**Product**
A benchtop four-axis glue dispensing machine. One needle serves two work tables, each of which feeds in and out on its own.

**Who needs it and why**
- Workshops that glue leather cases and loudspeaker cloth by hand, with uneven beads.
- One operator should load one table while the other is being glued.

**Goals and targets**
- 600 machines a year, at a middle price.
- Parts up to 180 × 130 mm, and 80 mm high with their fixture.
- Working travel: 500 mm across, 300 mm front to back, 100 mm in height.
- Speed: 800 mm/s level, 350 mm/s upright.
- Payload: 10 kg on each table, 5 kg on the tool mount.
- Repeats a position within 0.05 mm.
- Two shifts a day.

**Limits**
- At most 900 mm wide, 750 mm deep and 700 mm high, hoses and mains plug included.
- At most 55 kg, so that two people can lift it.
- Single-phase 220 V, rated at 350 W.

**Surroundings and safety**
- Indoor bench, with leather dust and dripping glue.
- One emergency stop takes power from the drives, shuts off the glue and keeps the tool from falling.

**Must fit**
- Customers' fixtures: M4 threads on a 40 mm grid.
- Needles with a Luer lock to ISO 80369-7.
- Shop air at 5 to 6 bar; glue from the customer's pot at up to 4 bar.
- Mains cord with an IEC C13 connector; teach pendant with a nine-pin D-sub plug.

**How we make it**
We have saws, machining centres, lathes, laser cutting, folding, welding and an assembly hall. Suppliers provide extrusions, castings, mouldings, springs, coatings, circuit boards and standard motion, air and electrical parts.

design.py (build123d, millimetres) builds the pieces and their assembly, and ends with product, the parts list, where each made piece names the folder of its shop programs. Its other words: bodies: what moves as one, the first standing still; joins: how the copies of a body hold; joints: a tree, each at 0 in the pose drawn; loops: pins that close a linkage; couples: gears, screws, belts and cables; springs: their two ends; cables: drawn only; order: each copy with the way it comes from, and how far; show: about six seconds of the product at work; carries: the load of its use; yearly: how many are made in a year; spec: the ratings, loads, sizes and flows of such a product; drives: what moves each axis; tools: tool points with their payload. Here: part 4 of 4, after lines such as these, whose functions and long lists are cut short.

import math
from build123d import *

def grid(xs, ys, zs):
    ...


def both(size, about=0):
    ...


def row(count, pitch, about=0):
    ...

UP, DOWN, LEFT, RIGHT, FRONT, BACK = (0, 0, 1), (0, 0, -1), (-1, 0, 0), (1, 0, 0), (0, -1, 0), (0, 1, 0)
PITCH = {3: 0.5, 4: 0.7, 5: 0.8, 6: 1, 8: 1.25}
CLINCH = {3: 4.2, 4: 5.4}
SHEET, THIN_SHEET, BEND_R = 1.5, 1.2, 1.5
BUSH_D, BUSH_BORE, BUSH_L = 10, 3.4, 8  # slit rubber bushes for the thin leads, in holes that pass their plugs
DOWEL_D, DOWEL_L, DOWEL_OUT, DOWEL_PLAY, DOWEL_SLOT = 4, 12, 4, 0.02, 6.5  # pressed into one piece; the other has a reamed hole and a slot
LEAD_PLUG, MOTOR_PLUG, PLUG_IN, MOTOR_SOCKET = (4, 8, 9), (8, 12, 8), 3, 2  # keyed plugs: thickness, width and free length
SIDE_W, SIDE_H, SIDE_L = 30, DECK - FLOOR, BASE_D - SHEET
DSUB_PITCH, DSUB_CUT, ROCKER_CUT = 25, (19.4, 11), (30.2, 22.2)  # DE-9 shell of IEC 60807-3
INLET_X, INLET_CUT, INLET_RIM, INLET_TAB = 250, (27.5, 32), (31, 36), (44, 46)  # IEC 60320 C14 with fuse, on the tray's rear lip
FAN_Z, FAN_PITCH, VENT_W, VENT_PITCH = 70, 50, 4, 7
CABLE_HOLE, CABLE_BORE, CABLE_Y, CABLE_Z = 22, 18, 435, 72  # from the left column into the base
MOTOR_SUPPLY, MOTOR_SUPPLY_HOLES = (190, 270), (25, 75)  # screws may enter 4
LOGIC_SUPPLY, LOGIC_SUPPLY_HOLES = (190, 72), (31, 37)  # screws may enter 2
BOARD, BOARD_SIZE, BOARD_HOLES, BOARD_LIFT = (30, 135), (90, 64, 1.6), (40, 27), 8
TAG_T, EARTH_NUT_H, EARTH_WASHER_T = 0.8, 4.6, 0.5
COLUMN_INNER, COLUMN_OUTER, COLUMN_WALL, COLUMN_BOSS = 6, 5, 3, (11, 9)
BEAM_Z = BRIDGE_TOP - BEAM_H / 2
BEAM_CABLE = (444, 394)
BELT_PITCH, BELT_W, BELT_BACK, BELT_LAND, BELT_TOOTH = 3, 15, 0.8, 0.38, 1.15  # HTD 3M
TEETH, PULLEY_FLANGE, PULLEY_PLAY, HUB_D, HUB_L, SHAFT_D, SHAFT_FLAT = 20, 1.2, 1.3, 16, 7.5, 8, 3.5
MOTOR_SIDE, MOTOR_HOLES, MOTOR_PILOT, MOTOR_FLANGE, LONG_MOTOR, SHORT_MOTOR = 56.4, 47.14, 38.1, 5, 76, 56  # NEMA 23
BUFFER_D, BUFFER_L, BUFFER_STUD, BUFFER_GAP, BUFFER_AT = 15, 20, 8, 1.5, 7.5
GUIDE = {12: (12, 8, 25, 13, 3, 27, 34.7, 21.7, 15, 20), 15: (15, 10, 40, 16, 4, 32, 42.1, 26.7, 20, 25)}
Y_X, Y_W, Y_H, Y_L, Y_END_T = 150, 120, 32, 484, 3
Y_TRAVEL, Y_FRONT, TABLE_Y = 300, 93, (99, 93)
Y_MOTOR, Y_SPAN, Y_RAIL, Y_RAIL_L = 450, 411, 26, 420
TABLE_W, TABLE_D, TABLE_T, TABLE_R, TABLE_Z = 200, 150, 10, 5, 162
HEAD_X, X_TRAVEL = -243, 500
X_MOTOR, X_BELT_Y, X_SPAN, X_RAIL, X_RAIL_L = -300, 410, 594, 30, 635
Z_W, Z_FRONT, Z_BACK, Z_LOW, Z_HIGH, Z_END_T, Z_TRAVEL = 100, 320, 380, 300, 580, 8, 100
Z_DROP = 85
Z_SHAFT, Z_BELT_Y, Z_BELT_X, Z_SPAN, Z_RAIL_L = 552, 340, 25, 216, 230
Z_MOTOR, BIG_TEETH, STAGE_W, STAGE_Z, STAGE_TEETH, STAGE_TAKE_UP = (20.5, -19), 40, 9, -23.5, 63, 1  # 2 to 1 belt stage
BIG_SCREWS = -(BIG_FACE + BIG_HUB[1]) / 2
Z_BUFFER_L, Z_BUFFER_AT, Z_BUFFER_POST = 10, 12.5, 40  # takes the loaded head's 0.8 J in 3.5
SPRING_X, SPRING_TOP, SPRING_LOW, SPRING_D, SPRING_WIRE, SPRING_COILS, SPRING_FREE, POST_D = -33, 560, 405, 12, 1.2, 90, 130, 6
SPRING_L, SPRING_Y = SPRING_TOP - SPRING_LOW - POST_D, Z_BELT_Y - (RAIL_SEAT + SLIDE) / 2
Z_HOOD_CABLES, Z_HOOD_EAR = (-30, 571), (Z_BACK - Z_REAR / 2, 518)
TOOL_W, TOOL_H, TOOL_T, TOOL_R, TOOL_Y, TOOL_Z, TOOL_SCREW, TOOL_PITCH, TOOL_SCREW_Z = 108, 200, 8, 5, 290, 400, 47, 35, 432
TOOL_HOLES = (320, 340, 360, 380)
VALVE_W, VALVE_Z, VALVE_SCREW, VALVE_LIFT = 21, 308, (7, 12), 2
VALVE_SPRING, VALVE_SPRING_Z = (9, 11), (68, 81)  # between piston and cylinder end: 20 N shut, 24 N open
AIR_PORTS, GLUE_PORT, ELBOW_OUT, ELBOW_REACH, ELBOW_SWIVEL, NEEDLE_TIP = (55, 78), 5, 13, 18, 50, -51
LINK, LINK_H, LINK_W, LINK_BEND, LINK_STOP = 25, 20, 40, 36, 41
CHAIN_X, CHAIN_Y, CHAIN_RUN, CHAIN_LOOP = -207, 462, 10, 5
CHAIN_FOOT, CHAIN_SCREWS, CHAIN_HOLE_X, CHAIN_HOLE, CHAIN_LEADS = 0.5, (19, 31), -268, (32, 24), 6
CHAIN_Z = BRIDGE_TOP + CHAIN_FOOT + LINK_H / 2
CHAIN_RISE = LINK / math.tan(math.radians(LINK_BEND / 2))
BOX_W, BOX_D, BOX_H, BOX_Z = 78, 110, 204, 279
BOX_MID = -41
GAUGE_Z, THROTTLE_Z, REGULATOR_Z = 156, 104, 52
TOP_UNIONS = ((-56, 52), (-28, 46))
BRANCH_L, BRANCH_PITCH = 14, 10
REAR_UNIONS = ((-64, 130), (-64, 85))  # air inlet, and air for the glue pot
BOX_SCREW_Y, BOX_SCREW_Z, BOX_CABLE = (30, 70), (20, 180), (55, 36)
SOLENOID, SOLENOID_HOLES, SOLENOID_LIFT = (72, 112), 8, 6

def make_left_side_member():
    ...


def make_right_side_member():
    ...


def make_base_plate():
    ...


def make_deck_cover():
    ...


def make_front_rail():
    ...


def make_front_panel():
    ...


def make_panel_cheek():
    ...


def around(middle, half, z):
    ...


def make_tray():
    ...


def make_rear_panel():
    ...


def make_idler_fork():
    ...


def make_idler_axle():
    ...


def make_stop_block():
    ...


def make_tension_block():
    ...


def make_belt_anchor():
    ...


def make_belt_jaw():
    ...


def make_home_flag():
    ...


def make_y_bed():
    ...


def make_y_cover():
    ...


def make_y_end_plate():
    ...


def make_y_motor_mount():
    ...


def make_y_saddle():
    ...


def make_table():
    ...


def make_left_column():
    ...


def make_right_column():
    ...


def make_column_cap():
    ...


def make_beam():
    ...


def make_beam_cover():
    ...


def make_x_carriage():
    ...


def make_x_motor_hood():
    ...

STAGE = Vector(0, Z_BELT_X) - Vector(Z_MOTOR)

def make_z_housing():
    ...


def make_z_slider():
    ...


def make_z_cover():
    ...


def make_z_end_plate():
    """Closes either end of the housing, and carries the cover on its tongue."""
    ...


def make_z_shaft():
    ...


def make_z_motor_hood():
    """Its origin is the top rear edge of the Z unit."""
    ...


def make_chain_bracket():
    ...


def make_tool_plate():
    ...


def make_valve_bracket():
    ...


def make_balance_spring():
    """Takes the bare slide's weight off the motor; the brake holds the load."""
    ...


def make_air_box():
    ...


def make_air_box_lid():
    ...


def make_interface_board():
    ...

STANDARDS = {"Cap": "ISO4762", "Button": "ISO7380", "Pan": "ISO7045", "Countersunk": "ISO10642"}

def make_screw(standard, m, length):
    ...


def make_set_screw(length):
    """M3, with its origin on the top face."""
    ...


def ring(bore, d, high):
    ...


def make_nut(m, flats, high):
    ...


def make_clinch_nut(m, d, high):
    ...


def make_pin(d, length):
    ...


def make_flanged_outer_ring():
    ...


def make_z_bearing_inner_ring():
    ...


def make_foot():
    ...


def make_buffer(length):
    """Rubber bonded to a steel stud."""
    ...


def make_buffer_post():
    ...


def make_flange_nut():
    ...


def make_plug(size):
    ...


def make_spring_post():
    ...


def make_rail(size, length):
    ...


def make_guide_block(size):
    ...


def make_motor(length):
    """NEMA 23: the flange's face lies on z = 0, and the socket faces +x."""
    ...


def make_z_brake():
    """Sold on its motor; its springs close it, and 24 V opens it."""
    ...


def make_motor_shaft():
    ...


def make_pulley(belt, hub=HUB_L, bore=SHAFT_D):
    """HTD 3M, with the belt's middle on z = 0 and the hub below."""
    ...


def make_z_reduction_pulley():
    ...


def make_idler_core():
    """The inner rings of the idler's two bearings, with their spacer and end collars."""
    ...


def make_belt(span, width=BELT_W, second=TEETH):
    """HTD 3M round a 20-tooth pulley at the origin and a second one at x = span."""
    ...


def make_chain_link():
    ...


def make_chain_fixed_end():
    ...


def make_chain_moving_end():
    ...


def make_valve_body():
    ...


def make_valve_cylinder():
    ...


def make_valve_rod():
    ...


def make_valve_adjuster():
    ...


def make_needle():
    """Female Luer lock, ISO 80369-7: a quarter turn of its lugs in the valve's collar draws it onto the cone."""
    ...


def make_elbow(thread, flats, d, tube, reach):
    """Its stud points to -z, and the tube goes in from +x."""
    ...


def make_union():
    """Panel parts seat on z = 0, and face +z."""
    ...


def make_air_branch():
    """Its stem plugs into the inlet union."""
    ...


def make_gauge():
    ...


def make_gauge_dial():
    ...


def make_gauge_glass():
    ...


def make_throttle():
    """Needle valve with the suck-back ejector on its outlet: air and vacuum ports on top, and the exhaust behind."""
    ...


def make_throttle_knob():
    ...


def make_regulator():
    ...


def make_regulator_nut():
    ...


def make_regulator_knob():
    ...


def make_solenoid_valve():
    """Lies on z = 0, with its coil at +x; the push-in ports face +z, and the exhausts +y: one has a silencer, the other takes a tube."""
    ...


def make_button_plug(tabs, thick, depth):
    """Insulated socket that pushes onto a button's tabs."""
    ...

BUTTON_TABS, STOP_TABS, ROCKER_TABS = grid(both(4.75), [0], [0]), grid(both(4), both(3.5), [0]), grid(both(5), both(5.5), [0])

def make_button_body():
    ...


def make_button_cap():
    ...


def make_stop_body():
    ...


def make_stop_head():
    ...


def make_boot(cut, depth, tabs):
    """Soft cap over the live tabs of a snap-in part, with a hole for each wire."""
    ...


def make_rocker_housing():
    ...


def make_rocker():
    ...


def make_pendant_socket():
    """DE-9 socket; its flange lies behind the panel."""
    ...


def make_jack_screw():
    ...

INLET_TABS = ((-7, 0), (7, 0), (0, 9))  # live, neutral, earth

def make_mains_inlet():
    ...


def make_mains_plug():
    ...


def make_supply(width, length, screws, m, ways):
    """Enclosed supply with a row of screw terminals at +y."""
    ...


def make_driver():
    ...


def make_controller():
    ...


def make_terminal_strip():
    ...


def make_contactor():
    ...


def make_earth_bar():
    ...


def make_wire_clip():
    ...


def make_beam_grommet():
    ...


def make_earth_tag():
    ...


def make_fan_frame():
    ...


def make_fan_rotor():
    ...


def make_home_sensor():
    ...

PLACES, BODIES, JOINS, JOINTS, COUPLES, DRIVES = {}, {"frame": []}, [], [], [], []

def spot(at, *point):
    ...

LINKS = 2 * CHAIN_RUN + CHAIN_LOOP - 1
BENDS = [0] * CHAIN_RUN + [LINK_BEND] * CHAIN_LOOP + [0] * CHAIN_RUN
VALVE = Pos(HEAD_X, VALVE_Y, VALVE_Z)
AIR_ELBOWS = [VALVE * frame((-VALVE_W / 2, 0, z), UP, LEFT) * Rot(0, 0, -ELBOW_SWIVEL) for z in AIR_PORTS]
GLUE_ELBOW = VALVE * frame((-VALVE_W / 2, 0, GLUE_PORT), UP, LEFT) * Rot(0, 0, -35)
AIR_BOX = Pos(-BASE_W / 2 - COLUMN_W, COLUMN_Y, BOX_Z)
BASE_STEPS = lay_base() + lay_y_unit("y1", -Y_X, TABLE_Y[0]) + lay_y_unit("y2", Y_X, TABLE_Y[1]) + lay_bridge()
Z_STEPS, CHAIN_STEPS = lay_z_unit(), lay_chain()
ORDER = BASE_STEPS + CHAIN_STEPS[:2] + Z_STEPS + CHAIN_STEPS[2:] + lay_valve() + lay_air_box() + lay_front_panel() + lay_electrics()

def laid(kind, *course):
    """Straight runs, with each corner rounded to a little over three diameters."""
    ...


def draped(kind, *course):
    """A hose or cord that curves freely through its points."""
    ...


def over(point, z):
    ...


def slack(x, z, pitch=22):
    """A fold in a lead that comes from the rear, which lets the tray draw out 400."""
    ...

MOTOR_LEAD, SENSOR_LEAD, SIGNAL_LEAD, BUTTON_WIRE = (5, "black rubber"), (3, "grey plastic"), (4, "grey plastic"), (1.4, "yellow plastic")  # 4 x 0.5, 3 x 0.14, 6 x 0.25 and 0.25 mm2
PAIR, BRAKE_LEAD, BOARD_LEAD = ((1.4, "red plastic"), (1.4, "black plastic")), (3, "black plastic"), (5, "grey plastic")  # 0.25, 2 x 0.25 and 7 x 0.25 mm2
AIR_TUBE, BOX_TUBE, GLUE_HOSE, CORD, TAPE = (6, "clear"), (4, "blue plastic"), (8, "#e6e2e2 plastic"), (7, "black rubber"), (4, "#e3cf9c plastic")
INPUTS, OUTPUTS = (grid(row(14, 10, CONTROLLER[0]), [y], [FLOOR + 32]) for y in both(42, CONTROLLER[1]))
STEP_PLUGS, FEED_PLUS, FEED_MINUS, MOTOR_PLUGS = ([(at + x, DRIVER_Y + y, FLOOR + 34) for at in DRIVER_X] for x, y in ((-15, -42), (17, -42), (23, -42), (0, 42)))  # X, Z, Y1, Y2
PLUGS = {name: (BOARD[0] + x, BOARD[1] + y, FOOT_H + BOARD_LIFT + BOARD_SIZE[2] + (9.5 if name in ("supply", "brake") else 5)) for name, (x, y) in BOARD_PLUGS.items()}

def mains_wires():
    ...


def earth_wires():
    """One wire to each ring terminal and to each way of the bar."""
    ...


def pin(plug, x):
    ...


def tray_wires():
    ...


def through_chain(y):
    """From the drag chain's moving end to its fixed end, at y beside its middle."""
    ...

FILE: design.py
def axis_leads():
    def down_the_column(x, side, level):
        y, z = BEAM_CABLE[0] + side, BEAM_CABLE[1] + level
        return [(x, y, z), (x, CABLE_Y + side, CABLE_Z + level)]

    def round_to(plug, x):
        """Forward and back again, in a loop that rolls as the tray draws out."""
        return [(x, 160, 92), (plug[0], 160, 92), over(plug, 92), plug]

    def to_driver(k, side):
        return [*down_the_column(-350, side, 3), (-270 + 20 * k, CABLE_Y + side, CABLE_Z + 3), *round_to(MOTOR_PLUGS[k], -270 + 20 * k)]

    def to_tray(end, x, side, level, lane, z):
        return [*down_the_column(x, side, level), (lane, CABLE_Y + side, CABLE_Z + level), *slack(lane, z), (lane + 44, 200, z), over(end, z), end]

    def chained(kind, y, head, tail):
        upper = laid(kind, "x", *head, (head[-1][0], CHAIN_Y + y, CHAIN_Z + CHAIN_RISE), (CHAIN_X - LINK / 2, CHAIN_Y + y, CHAIN_Z + CHAIN_RISE))
        lower = laid(kind, (CHAIN_X - LINK / 2, CHAIN_Y + y, CHAIN_Z), (CHAIN_HOLE_X + 5, CHAIN_Y + y, CHAIN_Z), (CHAIN_HOLE_X + 5, *tail[0][1:]), *tail)
        return {**upper, "through": upper["through"] + through_chain(y) + lower["through"]}

    y1_plug, y2_plug, x_plug, z_plug = (spot(at, 0, 0, -MOTOR_PLUG[2]) for at in PLACES["Motor plug"])
    y1_home, y2_home, x_home, brake, z_home = (spot(at, 0, 0, -LEAD_PLUG[2]) for at in PLACES["Lead plug"])
    x_home, x_lane, upper = (x_home[0] + LEAD_PLUG[0] / 2, x_home[1] - 1.7, x_home[2]), x_plug[0] + 17, CHAIN_Z + CHAIN_RISE  # this lead leaves sideways, over the motor
    x_motor, x_sensor = to_driver(0, -3), to_tray(INPUTS[11], -344, -3, -3, -284, 98)
    z_lane, outlet = z_plug[0] + 16.2, HEAD_X + Z_HOOD_CABLES[0]
    leads = [laid(MOTOR_LEAD, x_plug, (x_lane, *x_plug[1:]), (x_lane, x_motor[0][1], BEAM_Z), (x_lane, *x_motor[0][1:]), *x_motor),
             laid(SENSOR_LEAD, x_home, (x_lane + 12, *x_home[1:]), (x_lane + 12, 450, BEAM_Z - 7), (x_lane + 12, *x_sensor[0][1:]), *x_sensor),
             chained(MOTOR_LEAD, -CHAIN_LEADS, [z_plug, (z_lane, *z_plug[1:]), (z_lane, 415, upper), (outlet + 3, 415, upper)], to_driver(1, 3)),
             chained(SENSOR_LEAD, CHAIN_LEADS, [z_home, (z_home[0], 398, z_home[2]), (z_home[0], 398, upper), (outlet - 3, 398, upper)], to_tray(INPUTS[12], -344, 3, -3, -280, 102)),
             chained(BRAKE_LEAD, 0, [brake, (brake[0] - 11, *brake[1:])], to_tray(PLUGS["brake"], -347, 0, -1.2, -276, 85))]
    for kind, side in zip(PAIR, (0.8, -0.8)):
        y, z, plug = BOX_CABLE[0] + side, BOX_CABLE[1], pin("solenoid", 1.5 * side)
        coil = spot(AIR_BOX, side - 17, SOLENOID[0], SOLENOID[1] - 62)
        leads.append(laid(kind, coil, over(coil, BOX_Z + z), spot(AIR_BOX, side - 17, y, z), spot(AIR_BOX, 21, y, z), (-339, CABLE_Y + side, CABLE_Z - 7),
                          (side - 288, CABLE_Y + side, CABLE_Z - 7), *slack(side - 288, 63 + side, 10), (side - 268, 200, 63 + side), over(plug, 63 + side), plug))
    for k, (start, home) in enumerate(((y1_plug, y1_home), (y2_plug, y2_home))):
        x, lane, end, z = 0.7 * start[0], start[1] - 17, INPUTS[2 - k], 80 + 4 * k
        leads += [laid(MOTOR_LEAD, start, (start[0], lane, start[2]), (x, lane, start[2]), (x, lane, 92), *round_to(MOTOR_PLUGS[2 + k], x)),
                  laid(SENSOR_LEAD, home, over(home, z), (home[0], 250, z), (end[0], 250, z), over(end, z), end)]
    return leads


def box_tubes():
    def tube(*corners):
        return laid(BOX_TUBE, *[spot(AIR_BOX, *p) for p in corners])

    (x, z), rear, top, port = REAR_UNIONS[0], BOX_D - 17, BOX_H - 17, -SOLENOID_LIFT - 24
    feeds = grid([x], [rear - BRANCH_L], row(3, BRANCH_PITCH, z))
    pressure, opens, shuts = (SOLENOID[0], SOLENOID[1] - 20), (SOLENOID[0] - 6, SOLENOID[1] + 24), (SOLENOID[0] + 6, SOLENOID[1] + 24)
    exhaust = (-SOLENOID_LIFT - 9, SOLENOID[0] - 22.5, SOLENOID[1] + 16)
    return [tube(feeds[0], (x, 59, feeds[0][2]), (port - 26, *pressure), (port, *pressure)),
            tube(feeds[1], (x, 54, z), (BOX_MID - 11, 54, REGULATOR_Z + 10), (BOX_MID - 11, 40, REGULATOR_Z + 10)),
            tube(feeds[2], (x, 50, feeds[2][2]), (BOX_MID, 20, THROTTLE_Z + 20), (BOX_MID, 20, THROTTLE_Z + 6)),
            tube((BOX_MID + 11, 40, REGULATOR_Z + 10), (BOX_MID + 11, 54, REGULATOR_Z + 10), (BOX_MID + 11, 50, GAUGE_Z - 40), (BOX_MID, 49, GAUGE_Z), (BOX_MID, 36, GAUGE_Z)),
            tube((BOX_MID, 40, REGULATOR_Z - 8), (BOX_MID, 64, REGULATOR_Z - 8), (x, 78, REAR_UNIONS[1][1]), (x, rear, REAR_UNIONS[1][1])),
            tube(exhaust, (exhaust[0], 36, exhaust[2]), (BOX_MID, 36, exhaust[2]), (BOX_MID, 36, THROTTLE_Z + 6)),
            tube((port, *opens), (port - 22, *opens), (*TOP_UNIONS[1], top - 8), (*TOP_UNIONS[1], top)),
            tube((port, *shuts), (port - 20, *shuts), (*TOP_UNIONS[0], top - 8), (*TOP_UNIONS[0], top))]


def hoses():
    """Their spare length hangs in loops before the head, and pays out as X moves. The glue hose's free end goes to the user's glue pot."""
    def mouth(elbow):
        return [spot(elbow, ELBOW_REACH + out, 0, ELBOW_OUT) for out in (8, -6)]

    outlets = [[spot(AIR_BOX, *at, BOX_H + z) for z in (4, 20)] for at in TOP_UNIONS]
    coil = [(-69, 290, 534), (-75, 303, 568), (-99, 318, 598), (-136, 333, 617), (-183, 338, 622), (-228, 323, 614), (-266, 294, 594), (-298, 292, 564), (-317, 288, 520), (-314, 280, 483),
            (-290, 276, 454), (-247, 274, 436), (-196, 275, 433), (-148, 279, 448), (-103, 285, 480)]
    outer = [(x + (x + 190) // 20, y - 7, z + (z - 560) // 20) for x, y, z in coil]
    glue = ["z", *mouth(GLUE_ELBOW)[::-1], (-266, 238, 388), (-250, 236, 419), (-216, 246, 441), "x", (-169, 256, 460), (-121, 264, 478), (-87, 275, 500), *coil, *outer,
            (-62, 302, 535), (-71, 320, 571), (-104, 342, 587), (-147, 364, 597), (-198, 380, 599), (-249, 392, 596)]
    shuts = [*outlets[0], (-405, 432, 546), (-379, 410, 569), (-342, 365, 577), "x", (-298, 300, 573), (-247, 282, 565), (-193, 280, 554), (-139, 278, 543), (-90, 268, 532), (-55, 276, 549),
             (-74, 292, 582), (-118, 310, 605), (-173, 320, 620), (-218, 306, 615), (-248, 292, 592), (-258, 290, 553), (-242, 282, 513), (-203, 282, 477), (-155, 285, 463), (-107, 294, 479),
             (-80, 304, 520), (-82, 314, 565), (-112, 332, 592), (-170, 345, 597), (-235, 342, 595), (-289, 342, 596), (-312, 338, 568), (-322, 320, 537), (-338, 295, 511), (-329, 268, 477),
             "z", (-296, 240, 443), *mouth(AIR_ELBOWS[1])]
    opens = [*outlets[1], (-381, 417, 529), (-340, 350, 534), "x", (-298, 290, 533), (-240, 272, 528), (-179, 280, 518), (-123, 278, 507), (-72, 274, 509), (-48, 288, 533),
             (-66, 300, 570), (-108, 310, 606), (-160, 322, 624), (-208, 314, 619), (-238, 292, 588), (-225, 290, 552), (-179, 290, 525), (-125, 296, 512), (-88, 300, 528), (-86, 310, 568),
             (-118, 340, 598), (-172, 362, 598), (-235, 362, 596), (-290, 362, 594), (-316, 352, 564), (-326, 328, 531), (-343, 298, 505), (-333, 270, 470), "z", (-298, 244, 432), *mouth(AIR_ELBOWS[0])]
    bundle = Plane((-78, 306, 574), z_dir=(-0.5, 0.3, 0.8)).location
    tape = [spot(bundle * Rot(0, 0, 45 * k), 19, 0, 0.5 * k - 8) for k in range(33)]
    return [draped(GLUE_HOSE, *glue), draped(AIR_TUBE, *shuts), draped(AIR_TUBE, *opens), draped(TAPE, "x", *tape)]


# Mains, 220 V, 4 A at most, all on the tray, in clips and under boots: cord, inlet with a slow 5 A fuse, both poles of the rocker, then the logic supply, and through two poles of the contactor the motor supply.
#   Earth: inlet to the stud on the tray, under a nut of its own; then the bar, and from it base plate, deck cover, front and rear panel, both supplies and the minus of both rails; the bridge by its masked, bolted faces.
# 36 V 9.7 A, motor supply: terminal strip, four drivers (4.2 A peak each), in 1.5 mm2 up to the strip and 1 mm2 beyond. No contact lies in this rail.
#   X motor: driver 1, by the left column and the beam. Z motor: driver 2, by column, beam and drag chain. Y1 and Y2 motors: drivers 3 and 4, in the base. 3 A a phase in 4 x 0.5 mm2.
#   The motors run open loop, with no encoders. Z has a spring-applied brake: 0.75 N m holds 157 N at the slide, against 63 N with a 5 kg tool.
# 24 V 2.2 A, logic supply: interface board (fused at 1.5 A), and from it controller (0.2 A), fan (0.1 A), contactor coil (0.15 A), solenoid valve (0.13 A, by the left column) and Z brake (0.25 A, by the drag chain).
#   Step and direction run from the controller to each driver. Four home sensors, four buttons and the pendant socket reach its inputs. It opens the brake only once the Z driver holds.
#   Stop button: one contact cuts contactor, solenoid and brake, so the drives lose their supply, the glue valve shuts and Z is held; the other tells the controller.
#   The contactor's mirror contact reports back through the board, and the controller allows no restart unless it has dropped out. Coil and mirror contact have two wires each.
#   Seven cores join board and controller: plus, minus, contactor, valve, brake, stopped and contactor open.
#   Motors, brake, sensors and buttons have keyed plugs, and drivers, controller and board plug-in terminals. The buttons are unplugged once the tray is drawn a hand's breadth; the other leads have slack.
# Air, 6 bar: rear inlet and branch, then the solenoid valve with its two tubes to the head, the suck-back ejector, and the regulator with its gauge, which sets the pressure at the glue pot's outlet.
#   The ejector draws on the exhaust of the opening line, so that line goes to vacuum when a shot ends: the valve shuts sooner, and a syringe in the valve's place (the solenoid then plugged onto the regulator) sucks back.
CABLES = mains_wires() + earth_wires() + tray_wires() + axis_leads() + box_tubes() + hoses()

# ---------------------------------------------------------------- the show


def chain_pose(x):
    """The drag chain's hinges when the head has moved by x: the loop rolls on by one link for every two links of travel."""
    rolled = int(x // (2 * LINK))
    rest = x - 2 * LINK * rolled

    def loop(first, middle):
        return [first] + [middle] * (CHAIN_LOOP - 1) + [180 - first - middle * (CHAIN_LOOP - 1)]

    def miss(first, middle):
        turns = [math.radians(first + k * middle) for k in range(CHAIN_LOOP)]
        return LINK * (1 + sum(map(math.cos, turns))) - rest, LINK * sum(map(math.sin, turns)) - CHAIN_RISE

    first, middle = LINK_BEND * (1 - rest / (2 * LINK)), LINK_BEND
    for _ in range(8):
        (dx, dz), (ax, az), (bx, bz) = miss(first, middle), miss(first + 1, middle), miss(first, middle + 1)
        ax, az, bx, bz = ax - dx, az - dz, bx - dx, bz - dz
        first, middle = first - (dx * bz - dz * bx) / (ax * bz - az * bx), middle - (dz * ax - dx * az) / (ax * bz - az * bx)
    bends = [0] * (CHAIN_RUN + rolled) + loop(first, middle) + [0] * CHAIN_RUN
    return {f"link {k + 1}": round(bends[k] - BENDS[k], 3) for k in range(LINKS)}


def traverse(start, end, seconds):
    """A move of X, and of the axes that go with it, in short steps through which the chain rolls."""
    count = round(abs(end["x"] - start["x"]) / 5)
    poses = [{axis: start[axis] + (end[axis] - start[axis]) * (k + 1) / count for axis in end} for k in range(count)]
    return [{"move": {**pose, **chain_pose(pose["x"])}, "seconds": round(seconds / count, 3), "steady": True} for pose in poses]


CLEAR_Z, WORK_Z = Z_TRAVEL - Z_DROP - 5, 2 - Z_DROP
SHOW = [*traverse({"x": 0, "y1": 0, "z": 0}, {"x": 50, "y1": 220, "z": CLEAR_Z}, 0.8),
        {"move": {"z": WORK_Z}, "seconds": 0.4}, {"move": {"valve": VALVE_LIFT}, "seconds": 0.1}, {"move": {"y1": 130}, "seconds": 0.5},
        *traverse({"x": 50}, {"x": 150}, 0.7), {"move": {"y1": 220}, "seconds": 0.5}, {"move": {"valve": 0, "z": CLEAR_Z}, "seconds": 0.4},
        *traverse({"x": 150, "y1": 220, "y2": 0}, {"x": 350, "y1": 0, "y2": 225}, 1.4),
        {"move": {"z": WORK_Z}, "seconds": 0.4}, {"move": {"valve": VALVE_LIFT}, "seconds": 0.1}, {"move": {"y2": 135}, "seconds": 0.5},
        *traverse({"x": 350}, {"x": 450}, 0.7), {"move": {"y2": 225}, "seconds": 0.5}, {"move": {"valve": 0, "z": CLEAR_Z}, "seconds": 0.4},
        *traverse({"x": 450, "y2": 225}, {"x": X_TRAVEL / 2 - HEAD_X, "y2": 0}, 0.6)]


# ---------------------------------------------------------------- parts list

WHITE, SILVER = "#dcdcda paint", "aluminium"
PROFILE, PLATE, STEEL = "aluminium 6063-T6", "aluminium 6061-T6", "steel DC01"


def made(material, finish, *names):
    return {name: {"folder": name.lower().replace(" ", "_"), "material": material, "finish": finish} for name in names}


def bought(name, material, finish, grams, threads=(), **more):
    return {"bought": name, "material": material, "finish": finish, "grams": grams, **({"threads": list(threads)} if threads else {}), **more}


def thread(points, way, d, length, male=False, pitch=None):
    return [{"male": male, "d": d, "pitch": pitch or PITCH[d], "from": list(p), "to": [a + length * b for a, b in zip(p, way)]} for p in points]


def guide_set(piece, size, length):
    name, (high, along, across) = f"profile rail miniature {size}, {length} long, with two standard carriages, {2.84 if size == 12 else 4.61} kN", (GUIDE[size][k] for k in (3, 8, 9))
    return {piece: bought(name, "bearing steel", "ground steel", round(length * (0.65 if size == 12 else 1.06))),
            piece + " block": bought(name, "bearing steel", "ground steel", 34 if size == 12 else 59, thread(around((0, 0), (along / 2, across / 2), high), DOWN, 3, 4))}


def motor_set(piece, length, torque, grams, more=""):
    name = f"NEMA stepper motor 23, 56 x {length}, D shaft 8, {torque} N m, 3 A, with socket{more}"
    return {piece: bought(name, "laminated steel", "black paint", grams - 20), piece + " shaft": bought(name, "stainless steel 303", "ground steel", 20)}


def hub_threads(belt):
    z = -(belt + PULLEY_PLAY + HUB_L) / 2 - PULLEY_FLANGE
    return thread([(0, SHAFT_D / 2, z)], BACK, 3, 4) + thread([(SHAFT_D / 2, 0, z)], RIGHT, 3, 4)


def open_belt(span):
    length = 2 * span + TEETH * BELT_PITCH
    return bought(f"timing belt HTD 3M, 3 mm pitch, 15 wide, {length} long, its ends butted in the clamp", "rubber", "black rubber", round(0.033 * length), flexible=True)


def panel_nut(m, high, grams):
    return bought(f"panel nut M{m} x 1", "brass", "nickel", grams, thread(CENTRE, UP, m, high, pitch=1))


CENTRE = [(0, 0, 0)]
CHAIN = "drag chain 15 x 30, radius 38, pitch 25, with end brackets"
GLUE_VALVE = "needle dispensing valve with double-acting air cylinder and 20 N closing spring, bore 12, stroke 2, 6 bar"
GAUGE, REGULATOR, THROTTLE = "panel pressure gauge 40, 0 to 10 bar, back entry", "panel air regulator, 0.5 to 8 bar, push-in ports", "panel needle valve with vacuum ejector, push-in ports"
PUSH_BUTTON, STOP_BUTTON = "stainless push button 19 mm, momentary, flat head, 1 NO, two plug-in tabs, 24 V 2 A", "emergency stop button 16 mm, 30 mm low head, twist release, 2 NC"
SWITCH, FAN = "rocker switch KCD4, red, lit, 2-pole, 16 A 250 V, snap-in", "axial fan 60 x 60 x 25, 24 V 2 W, 38 m3/h, M4 inserts"
Z_BEARING = "flanged ball bearing F688ZZ, 8 x 16 x 5"
IDLER = "toothed idler pulley HTD 3M, 20 teeth, 15 mm belt, bore 5, with two 685ZZ ball bearings and spacer fitted"
Z_MOTOR_SET = motor_set("Short motor", SHORT_MOTOR, 0.9, 700, " and spring-applied brake 0.75 N m, 24 V 6 W")
FLANGE_NUT = bought("serrated flange nut M4, class 8, zinc plated", "steel", "zinc steel", 1.3, thread(CENTRE, UP, 4, EARTH_NUT_H))

PIECES = {
    **made(PROFILE, WHITE, "Left side member", "Right side member", "Left column", "Right column", "Beam", "Beam cover", "Y cover", "Z housing", "Z cover"),
    **made(PROFILE, SILVER, "Front rail", "Y bed", "Y saddle", "X carriage", "Z slider"),
    **made(PLATE, SILVER, "Base plate", "Table", "Tool plate", "Valve bracket", "Y motor mount", "Y end plate", "Z end plate", "Idler fork", "Tension block", "Belt anchor", "Belt jaw", "Stop block"),
    **made(STEEL, WHITE, "Deck cover", "Front panel", "Panel cheek", "Tray", "Rear panel", "X motor hood", "Z motor hood", "Air box", "Air box lid"),
    **made(STEEL, "zinc steel", "Home flag", "Chain bracket"),
    **made("stainless steel 304", "stainless steel", "Column cap"),
    **made("stainless steel 303", "stainless steel", "Z shaft", "Idler axle"),
    **made("spring steel", "blackened steel", "Balance spring"),
    **made("FR4", "green plastic", "Interface board"),
    **guide_set("X rail", 15, X_RAIL_L), **guide_set("Y rail", 12, Y_RAIL_L), **guide_set("Z rail", 15, Z_RAIL_L),
    **motor_set("Long motor", LONG_MOTOR, 1.3, 1000), **Z_MOTOR_SET,
    "Z brake": bought(Z_MOTOR_SET["Short motor"]["bought"], "steel", "zinc steel", 300),
    "Drive pulley": bought("timing pulley HTD 3M, 20 teeth, 15 mm belt, bore 8", "aluminium 6061", SILVER, 13, hub_threads(BELT_W)),
    "Z motor pulley": bought("timing pulley HTD 3M, 20 teeth, 9 mm belt, bore 8", "aluminium 6061", SILVER, 10, hub_threads(STAGE_W)),
    "Z reduction pulley": bought("timing pulley HTD 3M, 40 teeth, 9 mm belt, bore 8, with hub, no flanges", "aluminium 6061", SILVER, 31,
                                 thread([(0, SHAFT_D / 2, BIG_SCREWS)], BACK, 3, 6) + thread([(SHAFT_D / 2, 0, BIG_SCREWS)], RIGHT, 3, 6)),
    "Idler": bought(IDLER, "aluminium 6061", SILVER, 11), "Idler core": bought(IDLER, "bearing steel", "ground steel", 3),
    "X belt": open_belt(X_SPAN), "Y belt": open_belt(Y_SPAN), "Z belt": open_belt(Z_SPAN),
    "Z reduction belt": bought(f"timing belt HTD 3M, 3 mm pitch, 9 wide, endless, {STAGE_TEETH} teeth", "rubber", "black rubber", 4, flexible=True),
    "Z bearing outer ring": bought(Z_BEARING, "bearing steel", "ground steel", 3), "Z bearing inner ring": bought(Z_BEARING, "bearing steel", "ground steel", 1.5),
    "Dowel pin": {"bought": f"ISO2338 {DOWEL_D}x{DOWEL_L}"},
    "Z shaft shim": bought("shim ring 8 x 10.5 x 1", "steel", "steel", 0.3),
    "Buffer": bought("rubber buffer 15 x 20, 70 Shore A, steel faces, stud M4", "rubber", "black rubber", 9, thread(CENTRE, DOWN, 4, BUFFER_STUD, True)),
    "Z buffer": bought("rubber buffer 15 x 10, 70 Shore A, steel faces, stud M4", "rubber", "black rubber", 7, thread(CENTRE, DOWN, 4, BUFFER_STUD, True)),
    "Buffer post": bought("hexagon standoff M4 x 40, male and female", "steel", "zinc steel", 17, thread(CENTRE, DOWN, 4, BUFFER_STUD, True) + thread([(0, 0, Z_BUFFER_POST)], DOWN, 4, 10)),
    "Spring post": bought("post for tension springs, M4, hexagon socket", "steel", "zinc steel", 3, thread(CENTRE, DOWN, 4, 4.5, True)),
    "Cable bush": bought("slit rubber cable bush 3.4 x 10 x 8", "rubber", "black rubber", 0.6), "Hood bush": bought("rubber cable bush 18 x 22 x 3", "rubber", "black rubber", 0.5),
    "Harness bush": bought("rubber cable bush 18 x 22 x 6", "rubber", "black rubber", 1), "Harness sleeve": bought("rubber cable bush 18 x 22 x 36", "rubber", "black rubber", 5),
    "Beam grommet": bought("rubber grommet for an opening 32 x 24", "rubber", "black rubber", 0.7),
    "Foot": bought("rubber foot with steel plate and stud 25 x 20, M8 x 20, 27 kg", "rubber", "black rubber", 30, thread(CENTRE, UP, 8, 20, True)),
    "Chain link": bought(CHAIN, "PA6", "black plastic", 8), "Chain fixed end": bought(CHAIN, "PA6", "black plastic", 8), "Chain moving end": bought(CHAIN, "PA6", "black plastic", 7),
    "Valve body": bought(GLUE_VALVE, "stainless steel 304", "stainless steel", 105, thread([(-VALVE_W / 2, 0, GLUE_PORT)], RIGHT, 8, 5.5, pitch=1)),
    "Valve cylinder": bought(GLUE_VALVE, "aluminium", "#12609e paint", 40, thread(grid([-VALVE_W / 2], [0], AIR_PORTS), RIGHT, 5, 4.5) + thread([(0, 0, 81)], UP, 6, 5, pitch=0.5)),
    "Valve spring": bought(GLUE_VALVE, "spring steel", "zinc steel", 1.4),
    "Valve rod": bought(GLUE_VALVE, "stainless steel 304", "ground steel", 11), "Valve adjuster": bought(GLUE_VALVE, "stainless steel 304", "stainless steel", 22, thread([(0, 0, 76)], UP, 6, 10, True, 0.5)),
    "Needle": bought("Luer-lock dispensing needle, 18 gauge", "PP", "#d8c8bc plastic", 1.5),
    "Air elbow": bought("miniature push-in elbow M5, 6 mm tube, swivelling, 10 bar", "PBT", "#e4e0d0 plastic", 6, thread(CENTRE, DOWN, 5, 4, True)),
    "Glue elbow": bought("compression elbow M8 x 1, 8 mm hose, swivelling, 10 bar", "PP", "#2846b4 plastic", 5, thread(CENTRE, DOWN, 8, 4, True, 1)),

    "Bulkhead union": bought("push-in bulkhead union M12 x 1, 6 to 4 mm tube", "brass", "nickel", 16, thread(CENTRE, DOWN, 12, 12, True, 1)),
    "Air branch": bought("push-in triple branch with stem, 4 mm tube, 10 bar", "PBT", "black plastic", 5),
    "Gauge": bought(GAUGE, "steel", "chrome", 60, thread(CENTRE, DOWN, 40, 12, True, 1)), "Gauge dial": bought(GAUGE, "aluminium", "#77777c paint", 3), "Gauge glass": bought(GAUGE, "acrylic", "clear", 2),
    "Regulator": bought(REGULATOR, "aluminium", "dark grey paint", 150, thread(CENTRE, UP, 30, 8.5, True, 1.5)), "Regulator knob": bought(REGULATOR, "acetal (POM)", "#2846b4 plastic", 15),
    "Regulator nut": bought("regulator panel ring M30 x 1.5", "acetal (POM)", "#2846b4 plastic", 5, thread(CENTRE, UP, 30, 7, pitch=1.5)),
    "Throttle": bought(THROTTLE, "brass", "nickel", 45, thread(CENTRE, DOWN, 12, 12, True, 1)), "Throttle knob": bought(THROTTLE, "brass", "blackened steel", 11),
    "Solenoid valve": bought("pneumatic solenoid valve 5/2, 24 V DC 3 W, with plug, push-in fittings and silencer", "aluminium", SILVER, 120),
    "Gauge nut": panel_nut(40, 5, 14), "Panel nut M12": panel_nut(12, 3, 1.4), "Panel nut M16": panel_nut(16, 4, 3), "Panel nut M19": panel_nut(19, 3, 4),
    "Push button": bought(PUSH_BUTTON, "stainless steel 304", "stainless steel", 22, thread(CENTRE, DOWN, 19, 16, True, 1)), "Push button cap": bought(PUSH_BUTTON, "stainless steel 304", "stainless steel", 4),
    "Emergency stop": bought(STOP_BUTTON, "PA6", "black plastic", 10, thread(CENTRE, DOWN, 16, 10, True, 1)), "Emergency stop head": bought(STOP_BUTTON, "PA6", "#c8323c plastic", 6),
    "Mains switch": bought(SWITCH, "PA6", "black plastic", 11), "Mains rocker": bought(SWITCH, "PC", "#8c1820 plastic", 4),
    "Pendant socket": bought("D-sub socket DE-9, solder cups, M3 nuts", "steel", "dark grey plastic", 8, thread(grid(both(DSUB_PITCH / 2), [0], [-SHEET]), DOWN, 3, 5)),
    "Jack screw": bought("D-sub jack screw M3 x 6", "brass", "nickel", 1, thread(CENTRE, DOWN, 3, 6, True)),
    "Mains inlet": bought("IEC appliance inlet C14, 10 A, with fuse, snap-in, 1.5 mm panel", "PA6", "black plastic", 16),
    "Mains plug": bought("mains cord 3 x 0.75 mm2 with moulded IEC C13 connector and strain relief, 10 A 250 V", "PVC", "black plastic", 30),
    "Motor supply": bought("switching power supply 350 W, enclosed, 220 V to 36 V 9.7 A", "aluminium", SILVER, 760, thread(around((0, 0), MOTOR_SUPPLY_HOLES, 0), UP, 4, 4)),
    "Logic supply": bought("switching power supply 50 W, enclosed, 220 V to 24 V 2.2 A", "aluminium", SILVER, 230, thread(around((0, 0), LOGIC_SUPPLY_HOLES, 0), UP, 3, 2)),
    "Stepper driver": bought("microstep driver DM542, 20 to 50 V, 4.2 A", "aluminium", "black paint", 280),
    "Controller": bought("four-axis dispensing motion controller, step and direction, 24 V 5 W, cased", "steel", "dark grey paint", 450),
    "Terminal strip": bought("distribution terminal strip, 2 poles of 5 screws, 20 A", "PA6", "black plastic", 40),
    "Contactor": bought("miniature contactor, 3 NO 9 A AC-3 at 230 V, 1 NC mirror contact, coil 24 V DC 3.5 W, finger-safe", "PA6", "#b8bab8 plastic", 175),
    "Lead plug": bought("keyed crimp plug, 3 poles, 2 mm pitch, 2 A", "PA6", "white plastic", 0.4), "Motor plug": bought("keyed crimp plug, 4 poles, latching, 5 A", "PA6", "white plastic", 1),
    "Push button plug": bought("insulated plug for a 19 mm button, 2 poles", "PA6", "blue plastic", 1), "Stop plug": bought("insulated keyed plug for a 16 mm stop button, 4 poles", "PA6", "blue plastic", 1.5),
    "Switch boot": bought("insulating boot for a KCD4 rocker", "PVC", "black plastic", 6), "Inlet boot": bought("insulating boot for a C14 inlet", "PVC", "black plastic", 8),
    "Wire clip": bought("nylon saddle clip for wires, 16 x 3, M3", "PA6", "white plastic", 1),
    "Home sensor": bought("slotted optical home switch, 5 mm slot, 24 V NPN, with socket", "PBT", "black plastic", 3),
    "Fan frame": bought(FAN, "PBT", "black plastic", 40, thread(grid(both(FAN_PITCH / 2), both(FAN_PITCH / 2), [0]), UP, 4, 8)), "Fan rotor": bought(FAN, "PBT", "black plastic", 20),
    "Earth stud": {"bought": "STUD M4x16"}, "Earth nut": FLANGE_NUT, "Earth tag": bought("ring terminal M4, 0.5 to 1 mm2, protective earth", "copper", "tin", 1),
    "Earth washer": bought("serrated lock washer DIN 6798 A, M4", "spring steel", "zinc steel", 0.1), "Earth bar": bought("protective earth bar, 9 screw ways to 2.5 mm2", "brass", "brass", 52),
    "Deck stud": {"bought": "STUD M4x20"}, "Deck nut": FLANGE_NUT,
    "Clinch nut M3": {"bought": "CLINCH M3"}, "Clinch nut M4": {"bought": "CLINCH M4"},
    "Washer M3": {"bought": "ISO7089 M3"}, "Washer M4": {"bought": "ISO7089 M4"}, "Standoff M3x6": {"bought": "STANDOFF M3x6"}, "Standoff M3x8": {"bought": "STANDOFF M3x8"},
    "Set screw with thread lock M3x4": {"bought": "ISO4026 M3x4"},
    **{name: {"bought": f"{STANDARDS[name.split()[0]]} {name.split()[-1]}", "finish": "stainless steel"} for name in PLACES if name.split()[0] in STANDARDS},
}


def copies(piece, shape):
    return [at * shape for at in PLACES[piece]]


if __name__ == "__main__":
    assembly = Compound(children=[
        *copies("Left side member", make_left_side_member()),  # Left side member
        *copies("Right side member", make_right_side_member()),  # Right side member
        *copies("Left column", make_left_column()),  # Left column
        *copies("Right column", make_right_column()),  # Right column
        *copies("Beam", make_beam()),  # Beam
        *copies("Beam cover", make_beam_cover()),  # Beam cover
        *copies("Y cover", make_y_cover()),  # Y cover
        *copies("Z housing", make_z_housing()),  # Z housing
        *copies("Z cover", make_z_cover()),  # Z cover
        *copies("Front rail", make_front_rail()),  # Front rail
        *copies("Y bed", make_y_bed()),  # Y bed
        *copies("Y saddle", make_y_saddle()),  # Y saddle
        *copies("X carriage", make_x_carriage()),  # X carriage
        *copies("Z slider", make_z_slider()),  # Z slider
        *copies("Base plate", make_base_plate()),  # Base plate
        *copies("Table", make_table()),  # Table
        *copies("Tool plate", make_tool_plate()),  # Tool plate
        *copies("Valve bracket", make_valve_bracket()),  # Valve bracket
        *copies("Y motor mount", make_y_motor_mount()),  # Y motor mount
        *copies("Y end plate", make_y_end_plate()),  # Y end plate
        *copies("Z end plate", make_z_end_plate()),  # Z end plate
        *copies("Idler fork", make_idler_fork()),  # Idler fork
        *copies("Tension block", make_tension_block()),  # Tension block
        *copies("Belt anchor", make_belt_anchor()),  # Belt anchor
        *copies("Belt jaw", make_belt_jaw()),  # Belt jaw
        *copies("Stop block", make_stop_block()),  # Stop block
        *copies("Deck cover", make_deck_cover()),  # Deck cover
        *copies("Front panel", make_front_panel()),  # Front panel
        *copies("Panel cheek", make_panel_cheek()),  # Panel cheek
        *copies("Tray", make_tray()),  # Tray
        *copies("Rear panel", make_rear_panel()),  # Rear panel
        *copies("X motor hood", make_x_motor_hood()),  # X motor hood
        *copies("Z motor hood", make_z_motor_hood()),  # Z motor hood
        *copies("Air box", make_air_box()),  # Air box
        *copies("Air box lid", make_air_box_lid()),  # Air box lid
        *copies("Home flag", make_home_flag()),  # Home flag
        *copies("Chain bracket", make_chain_bracket()),  # Chain bracket
        *copies("Column cap", make_column_cap()),  # Column cap
        *copies("Z shaft", make_z_shaft()),  # Z shaft
        *copies("Idler axle", make_idler_axle()),  # Idler axle
        *copies("Balance spring", make_balance_spring()),  # Balance spring
        *copies("Interface board", make_interface_board()),  # Interface board
        *copies("X rail", make_rail(15, X_RAIL_L)),  # X rail
        *copies("X rail block", make_guide_block(15)),  # X rail block
        *copies("Y rail", make_rail(12, Y_RAIL_L)),  # Y rail
        *copies("Y rail block", make_guide_block(12)),  # Y rail block
        *copies("Z rail", make_rail(15, Z_RAIL_L)),  # Z rail
        *copies("Z rail block", make_guide_block(15)),  # Z rail block
        *copies("Long motor", make_motor(LONG_MOTOR)),  # Long motor
        *copies("Long motor shaft", make_motor_shaft()),  # Long motor shaft
        *copies("Short motor", make_motor(SHORT_MOTOR)),  # Short motor
        *copies("Short motor shaft", make_motor_shaft()),  # Short motor shaft
        *copies("Z brake", make_z_brake()),  # Z brake
        *copies("Drive pulley", make_pulley(BELT_W)),  # Drive pulley
        *copies("Z motor pulley", make_pulley(STAGE_W)),  # Z motor pulley
        *copies("Z reduction pulley", make_z_reduction_pulley()),  # Z reduction pulley
        *copies("Idler", make_pulley(BELT_W, 0, 7.1)),  # Idler
        *copies("Idler core", make_idler_core()),  # Idler core
        *copies("X belt", make_belt(X_SPAN)),  # X belt
        *copies("Y belt", make_belt(Y_SPAN)),  # Y belt
        *copies("Z belt", make_belt(Z_SPAN)),  # Z belt
        *copies("Z reduction belt", make_belt(STAGE.length, STAGE_W, BIG_TEETH)),  # Z reduction belt
        *copies("Z bearing outer ring", make_flanged_outer_ring()),  # Z bearing outer ring
        *copies("Z bearing inner ring", make_z_bearing_inner_ring()),  # Z bearing inner ring
        *copies("Dowel pin", make_pin(DOWEL_D, DOWEL_L)),  # Dowel pin
        *copies("Z shaft shim", ring(8.05, 10.5, 1)),  # Z shaft shim
        *copies("Buffer", make_buffer(BUFFER_L)),  # Buffer
        *copies("Z buffer", make_buffer(Z_BUFFER_L)),  # Z buffer
        *copies("Buffer post", make_buffer_post()),  # Buffer post
        *copies("Spring post", make_spring_post()),  # Spring post
        *copies("Cable bush", ring(BUSH_BORE, BUSH_D, BUSH_L)),  # Cable bush
        *copies("Harness bush", ring(CABLE_BORE, CABLE_HOLE, COLUMN_INNER)),  # Harness bush
        *copies("Hood bush", ring(CABLE_BORE, CABLE_HOLE, 3)),  # Hood bush
        *copies("Harness sleeve", ring(CABLE_BORE, CABLE_HOLE, SIDE_W + COLUMN_INNER)),  # Harness sleeve
        *copies("Beam grommet", make_beam_grommet()),  # Beam grommet
        *copies("Foot", make_foot()),  # Foot
        *copies("Chain link", make_chain_link()),  # Chain link
        *copies("Chain fixed end", make_chain_fixed_end()),  # Chain fixed end
        *copies("Chain moving end", make_chain_moving_end()),  # Chain moving end
        *copies("Valve body", make_valve_body()),  # Valve body
        *copies("Valve cylinder", make_valve_cylinder()),  # Valve cylinder
        *copies("Valve rod", make_valve_rod()),  # Valve rod
        *copies("Valve adjuster", make_valve_adjuster()),  # Valve adjuster
        *copies("Valve spring", ring(*VALVE_SPRING, VALVE_SPRING_Z[1] - VALVE_SPRING_Z[0])),  # Valve spring
        *copies("Needle", make_needle()),  # Needle
        *copies("Air elbow", make_elbow(5, 8, 11.5, 6, ELBOW_REACH)),  # Air elbow
        *copies("Glue elbow", make_elbow(8, 11, 16, 8, ELBOW_REACH)),  # Glue elbow
        *copies("Bulkhead union", make_union()),  # Bulkhead union
        *copies("Air branch", make_air_branch()),  # Air branch
        *copies("Gauge", make_gauge()),  # Gauge
        *copies("Gauge dial", make_gauge_dial()),  # Gauge dial
        *copies("Gauge glass", make_gauge_glass()),  # Gauge glass
        *copies("Regulator", make_regulator()),  # Regulator
        *copies("Regulator knob", make_regulator_knob()),  # Regulator knob
        *copies("Regulator nut", make_regulator_nut()),  # Regulator nut
        *copies("Throttle", make_throttle()),  # Throttle
        *copies("Throttle knob", make_throttle_knob()),  # Throttle knob
        *copies("Solenoid valve", make_solenoid_valve()),  # Solenoid valve
        *copies("Gauge nut", ring(40, 46, 5)),  # Gauge nut
        *copies("Panel nut M12", make_nut(12, 14, 3)),  # Panel nut M12
        *copies("Panel nut M16", make_nut(16, 19, 4)),  # Panel nut M16
        *copies("Panel nut M19", make_nut(19, 22, 3)),  # Panel nut M19
        *copies("Push button", make_button_body()),  # Push button
        *copies("Push button cap", make_button_cap()),  # Push button cap
        *copies("Emergency stop", make_stop_body()),  # Emergency stop
        *copies("Emergency stop head", make_stop_head()),  # Emergency stop head
        *copies("Mains switch", make_rocker_housing()),  # Mains switch
        *copies("Mains rocker", make_rocker()),  # Mains rocker
        *copies("Pendant socket", make_pendant_socket()),  # Pendant socket
        *copies("Jack screw", make_jack_screw()),  # Jack screw
        *copies("Mains inlet", make_mains_inlet()),  # Mains inlet
        *copies("Mains plug", make_mains_plug()),  # Mains plug
        *copies("Motor supply", make_supply(115, 215, MOTOR_SUPPLY_HOLES, 4, 9)),  # Motor supply
        *copies("Logic supply", make_supply(82, 99, LOGIC_SUPPLY_HOLES, 3, 5)),  # Logic supply
        *copies("Stepper driver", make_driver()),  # Stepper driver
        *copies("Controller", make_controller()),  # Controller
        *copies("Terminal strip", make_terminal_strip()),  # Terminal strip
        *copies("Contactor", make_contactor()),  # Contactor
        *copies("Lead plug", make_plug(LEAD_PLUG)),  # Lead plug
        *copies("Motor plug", make_plug(MOTOR_PLUG)),  # Motor plug
        *copies("Push button plug", make_button_plug(BUTTON_TABS, 6, 7)),  # Push button plug
        *copies("Stop plug", make_button_plug(STOP_TABS, 13, 6)),  # Stop plug
        *copies("Switch boot", make_boot(ROCKER_CUT, 34, ROCKER_TABS)),  # Switch boot
        *copies("Inlet boot", make_boot(INLET_CUT, 40, INLET_TABS)),  # Inlet boot
        *copies("Wire clip", make_wire_clip()),  # Wire clip
        *copies("Home sensor", make_home_sensor()),  # Home sensor
        *copies("Fan frame", make_fan_frame()),  # Fan frame
        *copies("Fan rotor", make_fan_rotor()),  # Fan rotor
        *copies("Earth stud", make_pin(4, 16)),  # Earth stud
        *copies("Deck stud", make_pin(4, 20)),  # Deck stud
        *copies("Earth nut", make_flange_nut()),  # Earth nut
        *copies("Deck nut", make_flange_nut()),  # Deck nut
        *copies("Earth washer", ring(4.3, 8, EARTH_WASHER_T)),  # Earth washer
        *copies("Earth bar", make_earth_bar()),  # Earth bar
        *copies("Earth tag", make_earth_tag()),  # Earth tag
        *copies("Clinch nut M3", make_clinch_nut(3, 6.3, 1.5)),  # Clinch nut M3
        *copies("Clinch nut M4", make_clinch_nut(4, 7.9, 2)),  # Clinch nut M4
        *copies("Washer M3", ring(3.2, 7, 0.5)),  # Washer M3
        *copies("Washer M4", ring(4.3, 9, 0.8)),  # Washer M4
        *copies("Standoff M3x6", ring(3, CLINCH[3], SOLENOID_LIFT)),  # Standoff M3x6
        *copies("Standoff M3x8", ring(3, CLINCH[3], BOARD_LIFT)),  # Standoff M3x8
        *copies("Set screw with thread lock M3x4", make_set_screw(4)),  # Set screw with thread lock M3x4
        *copies("Cap screw M6x14", make_screw("ISO4762", 6, 14)),  # Cap screw M6x14
        *copies("Cap screw M4x10", make_screw("ISO4762", 4, 10)),  # Cap screw M4x10
        *copies("Button screw M4x8", make_screw("ISO7380", 4, 8)),  # Button screw M4x8
        *copies("Cap screw M3x8", make_screw("ISO4762", 3, 8)),  # Cap screw M3x8
        *copies("Button screw M4x10", make_screw("ISO7380", 4, 10)),  # Button screw M4x10
        *copies("Cap screw M3x10", make_screw("ISO4762", 3, 10)),  # Cap screw M3x10
        *copies("Button screw with thread lock M4x16", make_screw("ISO7380", 4, 16)),  # Button screw with thread lock M4x16
        *copies("Button screw M4x25", make_screw("ISO7380", 4, 25)),  # Button screw M4x25
        *copies("Cap screw M3x16", make_screw("ISO4762", 3, 16)),  # Cap screw M3x16
        *copies("Button screw with thread lock M3x8", make_screw("ISO7380", 3, 8)),  # Button screw with thread lock M3x8
        *copies("Cap screw M4x16", make_screw("ISO4762", 4, 16)),  # Cap screw M4x16
        *copies("Pan screw M3x8", make_screw("ISO7045", 3, 8)),  # Pan screw M3x8
        *copies("Cap screw with thread lock M5x12", make_screw("ISO4762", 5, 12)),  # Cap screw with thread lock M5x12
        *copies("Cap screw M3x12", make_screw("ISO4762", 3, 12)),  # Cap screw M3x12
        *copies("Cap screw M4x12", make_screw("ISO4762", 4, 12)),  # Cap screw M4x12
        *copies("Cap screw M6x16", make_screw("ISO4762", 6, 16)),  # Cap screw M6x16
        *copies("Pan screw with thread lock M3x6", make_screw("ISO7045", 3, 6)),  # Pan screw with thread lock M3x6
        *copies("Pan screw M3x10", make_screw("ISO7045", 3, 10)),  # Pan screw M3x10
        *copies("Button screw M3x12", make_screw("ISO7380", 3, 12)),  # Button screw M3x12
        *copies("Countersunk screw M4x12", make_screw("ISO10642", 4, 12)),  # Countersunk screw M4x12
        *copies("Cap screw M3x25", make_screw("ISO4762", 3, 25)),  # Cap screw M3x25
        *copies("Cap screw M3x22", make_screw("ISO4762", 3, 22)),  # Cap screw M3x22
        *copies("Button screw with thread lock M4x6", make_screw("ISO7380", 4, 6)),  # Button screw with thread lock M4x6
        *copies("Pan screw with thread lock M3x4", make_screw("ISO7045", 3, 4)),  # Pan screw with thread lock M3x4
    ])

product = {
    "name": "Four-axis dual-table glue dispensing robot",
    "yearly": 600,
    "pieces": PIECES,
    "bodies": BODIES,
    "joins": JOINS,
    "joints": JOINTS,
    "couples": COUPLES,
    "loops": [{"between": [f"link {LINKS}", "x"], "at": [CHAIN_X, CHAIN_Y, CHAIN_Z + CHAIN_RISE], "axis": BACK}],
    "springs": [{"copy": "Balance spring-1", "from": ["z", [HEAD_X + SPRING_X, SPRING_Y, SPRING_LOW + POST_D / 2]], "to": ["x", [HEAD_X + SPRING_X, SPRING_Y, SPRING_TOP - POST_D / 2]]},
                {"copy": "Valve spring-1", "from": ["valve", spot(VALVE, 0, 0, VALVE_SPRING_Z[0])], "to": ["z", spot(VALVE, 0, 0, VALVE_SPRING_Z[1])]}],
    "drives": DRIVES,
    "tools": [{"on": "Tool plate-1", "at": [HEAD_X, TOOL_Y, TOOL_HOLES[0]], "payload_kg": 5},
              *[{"on": f"Table-{k + 1}", "at": [x, y, TABLE_Z + TABLE_T], "payload_kg": 10} for k, (x, y) in enumerate(zip(both(Y_X), TABLE_Y))]],
    "carries": [{"on": ["Table-1"], "newtons": 100}, {"on": ["Table-2"], "newtons": 100}],
    "cables": CABLES,
    "order": ORDER,
    "show": SHOW,
    "spec": {"grams": 45000, "volts": 220, "watts": 350,
             "flows": [{"of": "glue", "bar": 4, "in": spot(GLUE_ELBOW, ELBOW_REACH - 2, 0, ELBOW_OUT), "out": spot(VALVE, 0, 0, NEEDLE_TIP + 1),
                        "open": {"valve": VALVE_LIFT}, "shut": {"valve": 0}, "bore": 0.8}]},
}
